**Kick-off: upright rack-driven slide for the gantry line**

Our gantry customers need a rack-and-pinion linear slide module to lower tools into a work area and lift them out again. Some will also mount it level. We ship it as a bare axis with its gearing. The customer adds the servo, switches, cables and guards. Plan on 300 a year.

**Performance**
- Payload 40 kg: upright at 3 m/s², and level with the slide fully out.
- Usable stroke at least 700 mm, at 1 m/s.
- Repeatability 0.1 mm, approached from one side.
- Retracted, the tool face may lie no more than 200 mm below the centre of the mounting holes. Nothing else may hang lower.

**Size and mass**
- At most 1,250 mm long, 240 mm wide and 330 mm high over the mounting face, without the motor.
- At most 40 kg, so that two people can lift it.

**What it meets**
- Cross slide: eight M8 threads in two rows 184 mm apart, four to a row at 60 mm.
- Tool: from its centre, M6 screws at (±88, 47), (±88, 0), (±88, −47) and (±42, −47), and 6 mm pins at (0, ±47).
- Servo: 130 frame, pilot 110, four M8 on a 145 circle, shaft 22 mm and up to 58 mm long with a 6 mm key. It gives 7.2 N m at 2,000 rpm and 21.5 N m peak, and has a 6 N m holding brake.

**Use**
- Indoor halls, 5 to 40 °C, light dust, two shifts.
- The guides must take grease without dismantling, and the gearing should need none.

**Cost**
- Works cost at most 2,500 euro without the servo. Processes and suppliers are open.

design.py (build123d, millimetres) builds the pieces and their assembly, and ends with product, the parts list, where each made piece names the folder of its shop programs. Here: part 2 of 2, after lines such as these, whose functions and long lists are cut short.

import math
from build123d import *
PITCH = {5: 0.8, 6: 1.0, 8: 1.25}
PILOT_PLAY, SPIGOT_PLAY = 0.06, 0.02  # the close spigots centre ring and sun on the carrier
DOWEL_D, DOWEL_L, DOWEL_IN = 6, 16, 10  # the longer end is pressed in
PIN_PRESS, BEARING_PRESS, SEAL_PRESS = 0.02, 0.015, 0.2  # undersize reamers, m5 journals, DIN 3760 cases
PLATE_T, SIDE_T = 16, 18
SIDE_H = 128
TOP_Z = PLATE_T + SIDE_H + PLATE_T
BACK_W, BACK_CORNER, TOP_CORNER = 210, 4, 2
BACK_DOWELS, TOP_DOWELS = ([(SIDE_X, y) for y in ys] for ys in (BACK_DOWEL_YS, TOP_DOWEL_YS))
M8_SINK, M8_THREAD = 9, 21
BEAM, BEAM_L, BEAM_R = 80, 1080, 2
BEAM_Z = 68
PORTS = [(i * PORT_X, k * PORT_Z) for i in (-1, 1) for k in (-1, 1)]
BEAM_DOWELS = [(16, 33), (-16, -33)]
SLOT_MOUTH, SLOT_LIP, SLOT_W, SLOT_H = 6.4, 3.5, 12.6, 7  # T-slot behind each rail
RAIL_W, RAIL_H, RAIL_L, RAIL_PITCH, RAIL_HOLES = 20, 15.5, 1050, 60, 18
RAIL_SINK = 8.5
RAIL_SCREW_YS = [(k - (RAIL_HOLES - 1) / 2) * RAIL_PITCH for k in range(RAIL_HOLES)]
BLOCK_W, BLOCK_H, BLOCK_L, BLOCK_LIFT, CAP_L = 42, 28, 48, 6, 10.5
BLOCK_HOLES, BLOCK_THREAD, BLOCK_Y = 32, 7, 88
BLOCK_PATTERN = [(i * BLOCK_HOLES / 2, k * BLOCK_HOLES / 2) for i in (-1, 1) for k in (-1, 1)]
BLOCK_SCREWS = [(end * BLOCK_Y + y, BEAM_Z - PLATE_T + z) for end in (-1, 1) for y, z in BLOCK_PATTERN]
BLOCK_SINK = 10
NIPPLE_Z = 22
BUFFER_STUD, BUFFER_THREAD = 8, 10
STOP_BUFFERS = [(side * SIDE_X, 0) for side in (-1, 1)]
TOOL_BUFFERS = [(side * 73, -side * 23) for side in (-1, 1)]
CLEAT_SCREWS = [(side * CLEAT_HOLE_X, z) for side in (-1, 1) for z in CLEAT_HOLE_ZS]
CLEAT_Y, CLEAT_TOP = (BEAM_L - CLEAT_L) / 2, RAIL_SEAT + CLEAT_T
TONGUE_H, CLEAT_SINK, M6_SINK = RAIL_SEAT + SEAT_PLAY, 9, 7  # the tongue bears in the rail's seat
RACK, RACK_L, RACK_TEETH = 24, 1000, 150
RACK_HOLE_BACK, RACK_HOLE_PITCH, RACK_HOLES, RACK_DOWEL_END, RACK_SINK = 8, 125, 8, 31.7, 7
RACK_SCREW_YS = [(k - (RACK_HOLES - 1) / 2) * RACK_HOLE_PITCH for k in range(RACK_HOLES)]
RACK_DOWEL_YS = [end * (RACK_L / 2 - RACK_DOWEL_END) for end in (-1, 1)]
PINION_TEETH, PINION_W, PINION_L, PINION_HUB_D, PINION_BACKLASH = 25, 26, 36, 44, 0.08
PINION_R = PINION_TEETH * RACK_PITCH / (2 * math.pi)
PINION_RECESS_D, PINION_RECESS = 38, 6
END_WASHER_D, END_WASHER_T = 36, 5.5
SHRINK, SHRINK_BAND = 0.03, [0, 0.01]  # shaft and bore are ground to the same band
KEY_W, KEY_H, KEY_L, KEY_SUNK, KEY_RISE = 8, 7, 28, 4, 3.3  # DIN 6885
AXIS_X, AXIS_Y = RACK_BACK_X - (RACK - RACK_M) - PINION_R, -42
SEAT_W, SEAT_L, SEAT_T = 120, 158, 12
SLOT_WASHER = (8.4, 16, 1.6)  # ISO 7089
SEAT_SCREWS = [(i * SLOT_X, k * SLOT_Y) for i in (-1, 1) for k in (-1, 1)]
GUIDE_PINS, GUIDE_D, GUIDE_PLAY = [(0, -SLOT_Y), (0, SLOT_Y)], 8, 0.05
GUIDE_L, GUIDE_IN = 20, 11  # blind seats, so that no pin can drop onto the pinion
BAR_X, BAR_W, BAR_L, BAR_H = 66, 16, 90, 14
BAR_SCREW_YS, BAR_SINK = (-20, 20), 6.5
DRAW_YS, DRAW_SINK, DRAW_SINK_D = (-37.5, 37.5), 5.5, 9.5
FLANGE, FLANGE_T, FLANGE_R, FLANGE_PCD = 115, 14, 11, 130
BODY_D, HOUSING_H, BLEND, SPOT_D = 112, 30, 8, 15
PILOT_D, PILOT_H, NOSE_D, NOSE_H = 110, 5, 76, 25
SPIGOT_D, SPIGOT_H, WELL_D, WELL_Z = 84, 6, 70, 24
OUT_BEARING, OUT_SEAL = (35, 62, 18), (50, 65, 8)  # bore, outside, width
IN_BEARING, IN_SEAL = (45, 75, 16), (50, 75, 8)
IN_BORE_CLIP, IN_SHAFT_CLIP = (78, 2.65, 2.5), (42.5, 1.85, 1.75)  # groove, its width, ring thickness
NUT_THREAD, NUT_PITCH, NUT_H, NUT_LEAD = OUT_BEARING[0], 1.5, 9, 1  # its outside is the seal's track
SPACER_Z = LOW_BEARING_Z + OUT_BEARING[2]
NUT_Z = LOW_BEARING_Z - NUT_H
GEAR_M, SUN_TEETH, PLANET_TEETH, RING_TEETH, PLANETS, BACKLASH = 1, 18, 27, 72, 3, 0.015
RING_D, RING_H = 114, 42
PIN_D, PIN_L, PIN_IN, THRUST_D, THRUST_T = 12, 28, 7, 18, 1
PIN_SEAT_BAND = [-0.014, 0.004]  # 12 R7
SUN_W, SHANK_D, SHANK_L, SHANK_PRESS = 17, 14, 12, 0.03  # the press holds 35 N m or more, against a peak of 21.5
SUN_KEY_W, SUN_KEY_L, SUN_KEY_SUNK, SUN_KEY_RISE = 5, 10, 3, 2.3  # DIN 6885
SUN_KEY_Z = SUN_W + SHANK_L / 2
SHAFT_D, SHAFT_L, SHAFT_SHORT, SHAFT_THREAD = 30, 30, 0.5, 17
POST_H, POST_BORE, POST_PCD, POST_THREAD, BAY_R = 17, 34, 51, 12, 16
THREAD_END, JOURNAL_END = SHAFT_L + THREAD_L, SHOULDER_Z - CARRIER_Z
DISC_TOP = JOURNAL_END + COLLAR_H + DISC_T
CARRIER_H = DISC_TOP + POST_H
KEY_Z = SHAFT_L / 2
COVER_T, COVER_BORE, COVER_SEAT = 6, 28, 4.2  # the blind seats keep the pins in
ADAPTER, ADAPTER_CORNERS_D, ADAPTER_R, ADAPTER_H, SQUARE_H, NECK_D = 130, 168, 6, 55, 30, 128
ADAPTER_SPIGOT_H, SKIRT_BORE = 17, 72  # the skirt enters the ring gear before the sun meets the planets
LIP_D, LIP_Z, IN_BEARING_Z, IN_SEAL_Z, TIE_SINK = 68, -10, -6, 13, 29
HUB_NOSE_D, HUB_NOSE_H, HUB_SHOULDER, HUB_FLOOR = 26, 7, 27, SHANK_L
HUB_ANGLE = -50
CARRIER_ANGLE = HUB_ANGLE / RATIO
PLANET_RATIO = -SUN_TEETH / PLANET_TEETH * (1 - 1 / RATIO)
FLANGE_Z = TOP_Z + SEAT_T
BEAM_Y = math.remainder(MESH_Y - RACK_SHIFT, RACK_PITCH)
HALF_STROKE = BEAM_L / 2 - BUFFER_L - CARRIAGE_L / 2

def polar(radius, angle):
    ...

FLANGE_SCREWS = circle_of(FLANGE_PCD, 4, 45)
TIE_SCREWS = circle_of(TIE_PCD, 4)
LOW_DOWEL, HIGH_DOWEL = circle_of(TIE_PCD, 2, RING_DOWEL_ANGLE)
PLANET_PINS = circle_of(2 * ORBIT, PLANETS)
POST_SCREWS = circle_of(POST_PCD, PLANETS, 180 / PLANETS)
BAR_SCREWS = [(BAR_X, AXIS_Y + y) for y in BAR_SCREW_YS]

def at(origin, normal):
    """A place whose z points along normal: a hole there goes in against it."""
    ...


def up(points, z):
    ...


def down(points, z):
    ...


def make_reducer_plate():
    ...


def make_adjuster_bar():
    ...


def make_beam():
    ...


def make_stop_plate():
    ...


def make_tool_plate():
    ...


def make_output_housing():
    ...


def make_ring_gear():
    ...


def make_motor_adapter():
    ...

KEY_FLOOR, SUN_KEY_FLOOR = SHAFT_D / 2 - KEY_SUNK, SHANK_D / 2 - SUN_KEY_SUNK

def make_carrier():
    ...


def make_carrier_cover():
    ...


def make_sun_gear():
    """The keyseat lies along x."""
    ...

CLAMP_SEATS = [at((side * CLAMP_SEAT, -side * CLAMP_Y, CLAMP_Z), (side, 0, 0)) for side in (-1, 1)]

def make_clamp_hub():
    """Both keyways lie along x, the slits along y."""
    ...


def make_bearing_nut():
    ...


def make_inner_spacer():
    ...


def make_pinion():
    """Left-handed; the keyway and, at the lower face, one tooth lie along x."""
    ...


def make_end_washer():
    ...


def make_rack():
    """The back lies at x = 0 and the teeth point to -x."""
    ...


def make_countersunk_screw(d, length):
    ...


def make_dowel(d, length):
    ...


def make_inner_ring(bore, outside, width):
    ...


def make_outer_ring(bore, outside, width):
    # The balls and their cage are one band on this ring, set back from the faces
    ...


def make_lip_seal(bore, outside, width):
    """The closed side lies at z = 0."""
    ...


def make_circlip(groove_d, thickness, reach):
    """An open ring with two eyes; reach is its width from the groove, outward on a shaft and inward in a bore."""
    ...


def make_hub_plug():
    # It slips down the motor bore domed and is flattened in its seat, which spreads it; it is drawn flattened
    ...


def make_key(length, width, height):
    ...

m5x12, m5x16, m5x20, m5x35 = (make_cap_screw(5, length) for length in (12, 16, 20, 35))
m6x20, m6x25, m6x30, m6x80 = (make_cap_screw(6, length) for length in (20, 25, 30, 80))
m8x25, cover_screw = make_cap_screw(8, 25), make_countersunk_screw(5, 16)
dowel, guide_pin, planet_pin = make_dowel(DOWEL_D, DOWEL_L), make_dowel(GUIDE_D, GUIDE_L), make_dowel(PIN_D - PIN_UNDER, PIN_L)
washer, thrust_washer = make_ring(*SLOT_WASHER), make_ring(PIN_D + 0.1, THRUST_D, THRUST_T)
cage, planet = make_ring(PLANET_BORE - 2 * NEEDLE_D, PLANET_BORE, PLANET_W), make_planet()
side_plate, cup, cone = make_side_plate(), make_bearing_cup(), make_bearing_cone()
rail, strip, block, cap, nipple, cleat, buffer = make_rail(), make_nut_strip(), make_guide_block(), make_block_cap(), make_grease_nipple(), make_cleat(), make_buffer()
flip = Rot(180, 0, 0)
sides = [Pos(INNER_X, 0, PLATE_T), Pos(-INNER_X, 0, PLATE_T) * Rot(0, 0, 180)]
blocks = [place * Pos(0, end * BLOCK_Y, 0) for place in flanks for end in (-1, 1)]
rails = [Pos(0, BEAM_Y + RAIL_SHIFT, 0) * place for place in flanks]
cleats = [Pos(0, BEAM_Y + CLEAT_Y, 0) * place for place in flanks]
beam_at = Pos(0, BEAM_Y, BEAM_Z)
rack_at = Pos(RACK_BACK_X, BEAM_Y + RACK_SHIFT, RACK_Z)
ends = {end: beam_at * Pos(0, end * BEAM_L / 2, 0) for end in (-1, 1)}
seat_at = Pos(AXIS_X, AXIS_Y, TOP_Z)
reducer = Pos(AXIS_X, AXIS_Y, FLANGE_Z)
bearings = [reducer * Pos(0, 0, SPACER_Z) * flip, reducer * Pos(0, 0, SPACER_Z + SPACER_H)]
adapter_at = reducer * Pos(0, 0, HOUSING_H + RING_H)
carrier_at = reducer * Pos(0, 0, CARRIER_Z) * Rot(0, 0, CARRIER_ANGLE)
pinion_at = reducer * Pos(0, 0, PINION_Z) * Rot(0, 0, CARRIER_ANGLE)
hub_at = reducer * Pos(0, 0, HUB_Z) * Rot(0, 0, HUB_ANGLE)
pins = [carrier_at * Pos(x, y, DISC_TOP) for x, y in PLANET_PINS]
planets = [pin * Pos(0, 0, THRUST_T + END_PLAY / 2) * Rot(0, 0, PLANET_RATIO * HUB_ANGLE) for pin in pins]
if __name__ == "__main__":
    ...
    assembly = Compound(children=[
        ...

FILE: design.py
        *[place * dowel for place in down(BACK_DOWELS, PLATE_T + DOWEL_IN) + up(TOP_DOWELS, PLATE_T + SIDE_H - DOWEL_IN)],  # Box dowel
        *[place * block for place in blocks],  # Guide block
        *[place * Pos(0, end * (BLOCK_L + CAP_L) / 2, 0) * cap for place in blocks for end in (-1, 1)],  # Block cap
        *[place * at((0, end * (BLOCK_L / 2 + CAP_L), NIPPLE_Z), (0, end, 0)) * nipple for place, end in zip(blocks, (-1, 1, -1, 1))],  # Grease nipple
        *[side * at((SIDE_T - BLOCK_SINK, y, z), (1, 0, 0)) * m5x12 for side in sides for y, z in BLOCK_SCREWS],  # Block screw
        beam_at * make_beam(),  # Beam-1
        *[place * Pos(0, 0, -SLOT_LIP) * strip for place in rails],  # Nut strip
        *[place * rail for place in rails],  # Rail
        *[place * Pos(0, y, RAIL_H - RAIL_SINK) * m5x16 for place in rails for y in RAIL_SCREW_YS],  # Rail screw
        rack_at * make_rack(),  # Rack-1
        *[rack_at * Pos(-RACK_HOLE_BACK, y, RACK - RACK_SINK) * m6x30 for y in RACK_SCREW_YS],  # Rack screw
        rack_at * Pos(-RACK_HOLE_BACK, RACK_DOWEL_YS[1], DOWEL_IN - DOWEL_L) * make_dowel(DOWEL_D, 24),  # Rack dowel-1
        *[place * cleat for place in cleats],  # Cleat
        *[place * Pos(0, 0, CLEAT_TOP - CLEAT_SINK) * m5x20 for place in cleats],  # Cleat screw
        ends[-1] * make_stop_plate(),  # Stop plate-1
        ends[1] * make_tool_plate(),  # Tool plate-1
        *[ends[end] * at((x, -end * DOWEL_IN, z), (0, end, 0)) * dowel for end in ends for x, z in BEAM_DOWELS],  # End dowel
        *[ends[end] * at((x, end * (PLATE_T - M8_SINK), z), (0, end, 0)) * m8x25 for end in ends for x, z in PORTS],  # End screw
        *[ends[1] * at((x, PLATE_T - M6_SINK, z), (0, 1, 0)) * m6x25 for x, z in CLEAT_SCREWS],  # Tool plate screw
        *[ends[end] * at((x, 0, z), (0, -end, 0)) * buffer for end, spots in ((-1, STOP_BUFFERS), (1, TOOL_BUFFERS)) for x, z in spots],  # Buffer
        seat_at * make_reducer_plate(),  # Reducer plate-1
        *[seat_at * Pos(x, y, -GUIDE_IN) * guide_pin for x, y in GUIDE_PINS],  # Guide pin
        *[seat_at * Pos(x, y, SEAT_T) * washer for x, y in SEAT_SCREWS],  # Slot washer
        *[seat_at * Pos(x, y, SEAT_T + SLOT_WASHER[2]) * m8x25 for x, y in SEAT_SCREWS],  # Slot screw
        Pos(BAR_X, AXIS_Y, TOP_Z) * make_adjuster_bar(),  # Adjuster bar-1
        *[place * m6x20 for place in up(BAR_SCREWS, TOP_Z + BAR_H - BAR_SINK)],  # Bar screw
        *[at((BAR_X + BAR_W / 2 - DRAW_SINK, AXIS_Y + y, TOP_Z + SEAT_T / 2), (1, 0, 0)) * m5x35 for y in DRAW_YS],  # Draw screw
        reducer * make_output_housing(),  # Output housing-1
        *[reducer * place * m8x25 for place in up(FLANGE_SCREWS, FLANGE_T)],  # Flange screw
        *[place * cup for place in bearings],  # Output bearing outer ring
        *[place * cone for place in bearings],  # Output bearing inner ring
        reducer * Pos(0, 0, SPACER_Z) * make_inner_spacer(),  # Inner spacer-1
        reducer * Pos(0, 0, NUT_Z) * make_bearing_nut(),  # Bearing nut-1
        reducer * Pos(0, 0, -NOSE_H) * make_lip_seal(*OUT_SEAL),  # Output seal-1
        carrier_at * make_carrier(),  # Carrier-1
        *[pin * Pos(0, 0, -PIN_IN) * planet_pin for pin in pins],  # Planet pin
        *[pin * Pos(0, 0, z) * thrust_washer for z in (0, POST_H - THRUST_T) for pin in pins],  # Thrust washer
        *[place * cage for place in planets],  # Needle cage
        *[place * planet for place in planets],  # Planet
        carrier_at * Pos(0, 0, CARRIER_H) * make_carrier_cover(),  # Carrier cover-1
        *[carrier_at * place * cover_screw for place in up(POST_SCREWS, CARRIER_H + COVER_T)],  # Cover screw
        carrier_at * Pos(KEY_FLOOR, 0, KEY_Z) * make_key(KEY_L, KEY_W, KEY_H),  # Key-1
        pinion_at * make_pinion(),  # Pinion-1
        pinion_at * Pos(0, 0, PINION_RECESS - END_WASHER_T) * make_end_washer(),  # End washer-1
        pinion_at * Pos(0, 0, PINION_RECESS - END_WASHER_T) * flip * make_countersunk_screw(8, 20),  # Pinion screw-1
        reducer * Pos(0, 0, HOUSING_H) * make_ring_gear(),  # Ring gear-1
        reducer * Pos(*LOW_DOWEL, HOUSING_H - DOWEL_IN) * dowel,  # Ring dowel-1
        adapter_at * Pos(*HIGH_DOWEL, DOWEL_IN) * flip * dowel,  # Ring dowel-2
        adapter_at * make_motor_adapter(),  # Motor adapter-1
        *[adapter_at * place * m6x80 for place in up(TIE_SCREWS, ADAPTER_H - TIE_SINK)],  # Tie screw
        adapter_at * Pos(0, 0, IN_BEARING_Z) * make_outer_ring(*IN_BEARING),  # Input bearing outer ring-1
        adapter_at * Pos(0, 0, IN_BEARING_Z) * make_inner_ring(*IN_BEARING),  # Input bearing inner ring-1
        adapter_at * Pos(0, 0, IN_BEARING_Z + IN_BEARING[2]) * make_circlip(IN_BORE_CLIP[0], IN_BORE_CLIP[2], -6.5),  # Adapter circlip-1
        adapter_at * Pos(0, 0, IN_BEARING_Z - IN_SHAFT_CLIP[2]) * make_circlip(IN_SHAFT_CLIP[0], IN_SHAFT_CLIP[2], 4.7),  # Hub circlip-1
        adapter_at * Pos(0, 0, IN_SEAL_Z + IN_SEAL[2]) * flip * make_lip_seal(*IN_SEAL),  # Input seal-1
        hub_at * make_clamp_hub(),  # Clamp hub-1
        *[hub_at * place * m6x20 for place in CLAMP_SEATS],  # Clamp screw
        hub_at * Pos(0, 0, -SUN_W) * make_sun_gear(),  # Sun gear-1
        hub_at * Pos(SUN_KEY_FLOOR, 0, SUN_KEY_Z - SUN_W) * make_key(SUN_KEY_L, SUN_KEY_W, SUN_KEY_W),  # Sun key-1
        hub_at * Pos(0, 0, HUB_FLOOR) * make_hub_plug(),  # Hub plug-1
    ])

    def named(piece, first, last=None):
        return [f"{piece}-{k}" for k in (range(1, first + 1) if last is None else range(first, last + 1))]

    def made(folder, material, finish):
        return {"folder": folder, "material": material, "finish": finish}

    def screw(size):
        return {"bought": size, "finish": "blackened steel"}

    def put(copies, way=(0, 0, 1), travel=40):
        return {"put": [copies] if isinstance(copies, str) else copies, "from": list(way), "travel": travel}

    def nut_thread(male, start, end):
        return {"threads": [{"male": male, "d": NUT_THREAD, "pitch": NUT_PITCH, "from": [0, 0, start], "to": [0, 0, end]}]}

    def fit(d, z, size, centre=(0, 0)):
        return {"at": [*centre, z], "d": d, "size": size}

    def hinge(name, on, moves, place):
        return {"name": name, "type": "hinge", "on": on, "moves": moves, "at": list(place.position), "axis": [0, 0, 1]}

    PLATE, ANODISED = "aluminium 6061-T6", "anodised aluminium"
    ALLOY, CASE = "alloy steel 42CrMo4", "case-hardening steel 16MnCr5"  # the 42CrMo4 is bought quenched and tempered
    GUIDE = "linear guide size 20, rail EGR20 x 1050 with two blocks EGH20CA"
    DOWN, LEFT, RIGHT, FRONT, BACK = (0, 0, -1), (-1, 0, 0), (1, 0, 0), (0, -1, 0), (0, 1, 0)
    CUPS, CONES = named("Output bearing outer ring", 2), named("Output bearing inner ring", 2)
    FEED = PINION_R * math.pi / 180

    product = {
        "name": "Rack-and-pinion linear slide module",
        "yearly": 300,
        "pieces": {
            "Back plate": made("back_plate", PLATE, ANODISED),
            "Side plate": made("side_plate", PLATE, ANODISED),
            "Top plate": made("top_plate", PLATE, ANODISED),
            "Beam": made("beam", "aluminium 6063-T6", ANODISED),
            "Nut strip": made("nut_strip", "mild steel S235", "zinc steel"),
            "Cleat": made("cleat", PLATE, ANODISED),
            "Stop plate": made("stop_plate", PLATE, ANODISED),
            "Tool plate": made("tool_plate", PLATE, ANODISED),
            "Reducer plate": made("reducer_plate", PLATE, ANODISED),
            "Adjuster bar": made("adjuster_bar", PLATE, ANODISED),
            "Output housing": made("output_housing", PLATE, ANODISED),
            "Ring gear": made("ring_gear", ALLOY, "blackened steel"),
            "Motor adapter": made("motor_adapter", PLATE, ANODISED),
            "Carrier": made("carrier", ALLOY, "steel") | nut_thread(True, SHAFT_L, THREAD_END),
            "Carrier cover": made("carrier_cover", "steel C45", "steel"),
            # The flanks of planets, sun and pinion are finished on a gear grinder after hardening; here they are hobbed to that size
            "Planet": made("planet", CASE, "steel"),
            "Sun gear": made("sun_gear", CASE, "steel"),
            "Clamp hub": made("clamp_hub", ALLOY, "steel"),
            "Bearing nut": made("bearing_nut", ALLOY, "steel") | nut_thread(False, 0, NUT_H),
            "Inner spacer": made("inner_spacer", "steel C45", "steel"),
            "Pinion": made("pinion", ALLOY, "steel"),
            "End washer": made("end_washer", "steel C45", "blackened steel"),
            "Rack": {"bought": "helical rack module 2, right hand, 24 x 24 x 1000, class 6, teeth hardened to 55 HRC and ground, pin holes reamed, cut to 987",
                     "material": "hardened steel", "finish": "blackened steel", "grams": 3980},
            "Rail": {"bought": GUIDE, "material": "steel", "finish": "steel", "grams": 2180},
            "Guide block": {"bought": GUIDE, "material": "steel", "finish": "blackened steel", "grams": 220,
                            "threads": [{"male": False, "d": 5, "pitch": PITCH[5], "from": [x, y, BLOCK_H], "to": [x, y, BLOCK_H - BLOCK_THREAD]} for x, y in BLOCK_PATTERN]},
            "Block cap": {"bought": GUIDE, "material": "acetal (POM)", "finish": "#16302c plastic", "grams": 8},
            "Grease nipple": {"bought": GUIDE, "material": "steel", "finish": "zinc steel", "grams": 3},
            "Buffer": {"bought": "conical NBR buffer 23 x 17 with M6 stud, 70 Shore A", "material": "rubber NBR", "finish": "black rubber", "grams": 13,
                       "threads": [{"male": True, "d": 6, "pitch": PITCH[6], "from": [0, 0, 0], "to": [0, 0, -BUFFER_STUD]}]},
            "Output bearing outer ring": {"bought": "cup of tapered roller bearing 32007X", "material": "steel", "finish": "steel", "grams": 80},
            "Output bearing inner ring": {"bought": "cone and rollers of tapered roller bearing 32007X", "material": "steel", "finish": "steel", "grams": 140},
            "Input bearing outer ring": {"bought": "ball bearing 6009", "material": "steel", "finish": "steel", "grams": 160},
            "Input bearing inner ring": {"bought": "ball bearing 6009", "material": "steel", "finish": "steel", "grams": 80},
            "Needle cage": {"bought": "needle roller bearing cage K12x15x15", "material": "steel", "finish": "steel", "grams": 4},
            "Thrust washer": {"bought": "hardened thrust washer DIN 988 12 x 18 x 1", "material": "steel", "finish": "steel", "grams": 1},
            "Planet pin": {"bought": "bearing pin 12 h5 x 28, 100Cr6, hardened to 60 HRC and ground", "material": "hardened steel", "finish": "steel", "grams": 25},
            "Output seal": {"bought": "radial shaft seal DIN 3760 A 50 x 65 x 8", "material": "rubber NBR", "finish": "black rubber", "grams": 18},
            "Input seal": {"bought": "radial shaft seal DIN 3760 A 50 x 75 x 8", "material": "rubber NBR", "finish": "black rubber", "grams": 28},
            **{name: {"bought": f"circlip {size}", "material": "spring steel", "finish": "blackened steel", "flexible": True}
               for name, size in (("Adapter circlip", "DIN 472 75 x 2.5"), ("Hub circlip", "DIN 471 45 x 1.75"))},
            "Key": {"bought": "parallel key DIN 6885 A 8 x 7 x 28", "material": "steel C45", "finish": "steel"},
            "Sun key": {"bought": "parallel key DIN 6885 A 5 x 5 x 10", "material": "steel C45", "finish": "steel"},
            "Hub plug": {"bought": "domed expansion plug (Welch plug) 22 x 1", "material": "steel", "finish": "zinc steel", "grams": 3},
            **{name: {"bought": "ISO2338 6x16"} for name in ("Box dowel", "End dowel", "Ring dowel")},
            "Rack dowel": {"bought": "ISO2338 6x24"},
            "Guide pin": {"bought": "ISO2338 8x20"},
            **{name: screw("ISO4762 M8x25") for name in ("Back plate screw", "Top plate screw", "End screw", "Slot screw", "Flange screw")},
            **{name: screw("ISO4762 M6x20") for name in ("Bar screw", "Clamp screw")},
            "Block screw": screw("ISO4762 M5x12"),
            "Rail screw": screw("ISO4762 M5x16"),
            "Cleat screw": screw("ISO4762 M5x20"),
            "Tool plate screw": screw("ISO4762 M6x25"),
            "Draw screw": screw("ISO4762 M5x35"),
            "Rack screw": screw("ISO4762 M6x30"),
            "Tie screw": screw("ISO4762 M6x80"),
            "Cover screw": screw("ISO10642 M5x16"),
            "Pinion screw": screw("ISO10642 M8x20"),
            "Slot washer": screw("ISO7089 M8"),
        },
        # The reducer's press fits and spigots; each band lies on the size as drawn
        "tolerances": {
            "Carrier": {"features": [fit(SHAFT_D + SHRINK, SHAFT_L / 2, SHRINK_BAND),
                                     *[fit(PIN_D - PIN_PRESS, DISC_TOP - PIN_IN / 2, PIN_SEAT_BAND, pin) for pin in PLANET_PINS]]},
            "Pinion": {"features": [fit(SHAFT_D, PINION_L / 2, SHRINK_BAND)]},
            "Sun gear": {"features": [fit(SHANK_D + SHANK_PRESS, SUN_KEY_Z, "js5")]},
            "Clamp hub": {"features": [fit(SHANK_D, HUB_FLOOR / 2, "H5")]},
            "Output housing": {"features": [fit(SPIGOT_D - SPIGOT_PLAY, HOUSING_H + SPIGOT_H / 2, "js6")]},
            "Motor adapter": {"features": [fit(SPIGOT_D - SPIGOT_PLAY, -ADAPTER_SPIGOT_H / 2, "js6")]},
        },
        "bodies": {
            "carriage": ["Back plate-1"],
            "beam": ["Beam-1", "Rack-1", "Stop plate-1", "Tool plate-1", *named("Nut strip", 2), *named("Rail", 2), *named("Rail screw", 2 * RAIL_HOLES),
                     *named("Rack screw", RACK_HOLES), "Rack dowel-1", *named("End dowel", 4), *named("End screw", 8), *named("Buffer", 4),
                     *named("Cleat", 2), *named("Cleat screw", 2), *named("Tool plate screw", 4)],
            "carrier": ["Carrier-1", "Carrier cover-1", "Pinion-1", "Key-1", "End washer-1", "Pinion screw-1", "Inner spacer-1", "Bearing nut-1",
                        *CONES, *named("Planet pin", 3), *named("Thrust washer", 6), *named("Cover screw", 3)],
            "hub": ["Clamp hub-1", "Sun gear-1", "Sun key-1", "Hub plug-1", "Hub circlip-1", "Input bearing inner ring-1", *named("Clamp screw", 2)],
            **{f"planet {k}": [f"Planet-{k}", f"Needle cage-{k}"] for k in (1, 2, 3)},
        },
        # The screws are class 12.9. They, the buffers' studs and the bearing nut go in with thread locker, which also seals the nut and which no join lists
        "joins": [
            *[[pin, "Side plate-1", "press"] for pin in named("Box dowel", 4)],
            *[[pin, "Beam-1", "press"] for pin in named("End dowel", 4)],
            ["Rack dowel-1", "Rack-1", "press"],
            *[[pin, "Top plate-1", "press"] for pin in named("Guide pin", 2)],
            *[[pin, "Carrier-1", "press"] for pin in named("Planet pin", 3) + CONES + ["Pinion-1"]],
            *[[ring, "Output housing-1", "press"] for ring in CUPS],
            ["Ring dowel-1", "Output housing-1", "press"], ["Ring dowel-2", "Motor adapter-1", "press"],
            ["Output seal-1", "Output housing-1", "press"], ["Input seal-1", "Motor adapter-1", "press"],
            ["Input bearing inner ring-1", "Clamp hub-1", "press"], ["Sun gear-1", "Clamp hub-1", "press"], ["Hub plug-1", "Clamp hub-1", "press"],
            ["Adapter circlip-1", "Motor adapter-1", "snap"], ["Hub circlip-1", "Clamp hub-1", "snap"],
        ],
        "joints": [
            {"name": "slide", "type": "slide", "on": "carriage", "moves": "beam", "at": [0, 0, BEAM_Z], "axis": [0, 1, 0], "range": [-HALF_STROKE - BEAM_Y, HALF_STROKE - BEAM_Y]},
            hinge("pinion", "carriage", "carrier", reducer),
            hinge("input", "carriage", "hub", hub_at),
            *[hinge(f"planet {k}", "carrier", f"planet {k}", place) for k, place in enumerate(planets, 1)],
        ],
        "stops": [
            {"joint": "slide", "at": end * HALF_STROKE - BEAM_Y, "between": [f"Buffer-{k}", f"Side plate-{side}"]}
            for k, end, side in ((1, 1, 2), (2, 1, 1), (3, -1, 2), (4, -1, 1))
        ],
        # The drive runs from the hub through the sun and all three planets to pinion and rack; it is listed backward, with one sun mesh
        "couples": [
            {"follows": "pinion", "drive": "slide", "ratio": 1 / FEED, "between": ["Pinion-1", "Rack-1"]},
            *[{"follows": f"planet {k}", "drive": "pinion", "ratio": -RING_TEETH / PLANET_TEETH, "between": [f"Planet-{k}", "Ring gear-1"]} for k in (1, 2, 3)],
            {"follows": "input", "drive": "planet 1", "ratio": 1 / PLANET_RATIO, "between": ["Sun gear-1", "Planet-1"]},
        ],
        # A bare axis: the buyer's servo brings the encoder and the cables, so there are no drives, boards or supply here.
        # The gearing doesn't hold by itself, so upright use needs the servo's brake. The buffers take 12 J a pair at half their height:
        # the loaded axis and its rotor at 0.3 m/s, the most for homing and jogging. From higher speeds the buyer's limit switches must brake it first.
        # The buyer's guard must keep hands from the open rack and the end plates.
        "tools": [{"on": "Tool plate-1", "at": [0, BEAM_Y + BEAM_L / 2 + PLATE_T, BEAM_Z], "payload_kg": 40}],
        # The housing takes its cups at 100 C.
        # The reducer is closed, run and leak tested on the bench; the pinion then goes on at 180 C, no hotter than it was tempered. The left side plate's box screws are tightened last.
        # The gear room is greased for life, and both faces of the ring gear and the hub plug's rim take a liquid gasket; neither is drawn
        "order": [
            put("Beam-1"), put(named("End dowel", 2), FRONT), put(named("End dowel", 3, 4), BACK),
            put(named("Nut strip", 2), FRONT, BEAM_L),
            put("Rail-1", RIGHT), put(named("Rail screw", RAIL_HOLES), RIGHT),
            put("Rail-2", LEFT), put(named("Rail screw", RAIL_HOLES + 1, 2 * RAIL_HOLES), LEFT),
            *[put([f"Guide block-{k}", *named("Block cap", 2 * k - 1, 2 * k), f"Grease nipple-{k}"], FRONT, 700) for k in (2, 1, 4, 3)],
            {"group": "rack", "steps": [put("Rack-1"), put("Rack dowel-1", DOWN)]}, put("@rack"), put(named("Rack screw", RACK_HOLES)),
            {"group": "datum side", "steps": [put("Side plate-1"), put(named("Box dowel", 2), DOWN), put(named("Box dowel", 3, 4))]},
            put("@datum side", RIGHT), put(named("Block screw", 8), RIGHT),
            put("Side plate-2", LEFT), put(named("Block screw", 9, 16), LEFT),
            put("Back plate-1", DOWN), put(named("Back plate screw", 8), DOWN),
            {"group": "top", "steps": [put("Top plate-1"), put(named("Guide pin", 2))]}, put("@top"), put(named("Top plate screw", 8)),
            {"group": "housing", "steps": [put("Output housing-1"), put(CUPS[0], DOWN), put(CUPS[1]), put("Ring dowel-1")]},
            {"group": "hub", "steps": [
                put("Sun gear-1"), put("Sun key-1", (*polar(1, HUB_ANGLE), 0)), put("Clamp hub-1"), put("Hub plug-1", travel=60),
                put("Clamp screw-1", (*polar(-1, HUB_ANGLE), 0)), put("Clamp screw-2", (*polar(1, HUB_ANGLE), 0))]},
            {"group": "input stage", "steps": [
                put("Motor adapter-1"), put("Ring dowel-2", DOWN), put(["Input bearing outer ring-1", "Input bearing inner ring-1"], travel=70),
                put("Adapter circlip-1", travel=50), put("Input seal-1", travel=50), put("@hub", travel=100), put("Hub circlip-1", DOWN)]},
            {"group": "reducer", "steps": [
                put("Carrier-1"), put(named("Planet pin", 3)), put(named("Thrust washer", 3)), put(named("Needle cage", 3)), put(named("Planet", 3)),
                put(named("Thrust washer", 4, 6)), put("Carrier cover-1"), put(named("Cover screw", 3)),
                put(CONES[1], DOWN, 90), put("Inner spacer-1", DOWN, 70), put("@housing", DOWN, 100), put(CONES[0], DOWN, 60),
                put("Bearing nut-1", DOWN), put("Output seal-1", DOWN), put("Reducer plate-1", DOWN, 70), put(named("Flange screw", 4)),
                put("Ring gear-1"), put("@input stage", travel=60), put(named("Tie screw", 4), travel=120),
                put("Key-1", (*polar(1, CARRIER_ANGLE), 0)), put("Pinion-1", DOWN), put("End washer-1", DOWN), put("Pinion screw-1", DOWN)]},
            {"put": ["@reducer"], "path": [[-4.6, 0, 0], [0, 0, 80]]},
            put("Adjuster bar-1"), put(named("Bar screw", 2)), put(named("Draw screw", 2), RIGHT),
            put(named("Slot washer", 4)), put(named("Slot screw", 4)),
            put("Stop plate-1", FRONT), put(named("End screw", 4), FRONT), put(named("Buffer", 2), BACK),
            put("Cleat-1", RIGHT), put("Cleat screw-1", RIGHT), put("Cleat-2", LEFT), put("Cleat screw-2", LEFT),
            put("Tool plate-1", BACK), put(named("End screw", 5, 8), BACK), put(named("Tool plate screw", 4), BACK), put(named("Buffer", 3, 4), FRONT),
        ],
        "show": [{"move": {"slide": 370}, "seconds": 1.5}, {"move": {"slide": -370}, "seconds": 2.5}, {"move": {"slide": 150}, "seconds": 1.5}, {"move": {"slide": 0}, "seconds": 0.8}],
        "stands": False,
        "mounted": ["Back plate-1"],
        "spec": {
            "size": [BEAM_L + 2 * PLATE_T, BACK_W, FLANGE_Z + HOUSING_H + RING_H + ADAPTER_H],
            "grams": 32000,
            "mates": [["Motor adapter-1", "PCD 145"]],
            "work": [{"drive": "input", "by": "motor", "out": "slide", "travel": 2 * HALF_STROKE, "newtons": 730, "rated": 7200}],
            # The payload upright at 3 m/s2, the payload with the beam level, and the servo's peak torque
            "loads": [{"on": "Tool plate-1", "newtons": 520, "way": [0, 1, 0]}, {"on": "Tool plate-1", "newtons": 400, "way": [0, 0, -1]},
                      {"joint": "input", "newton_metres": 21.5}],
        },
    }
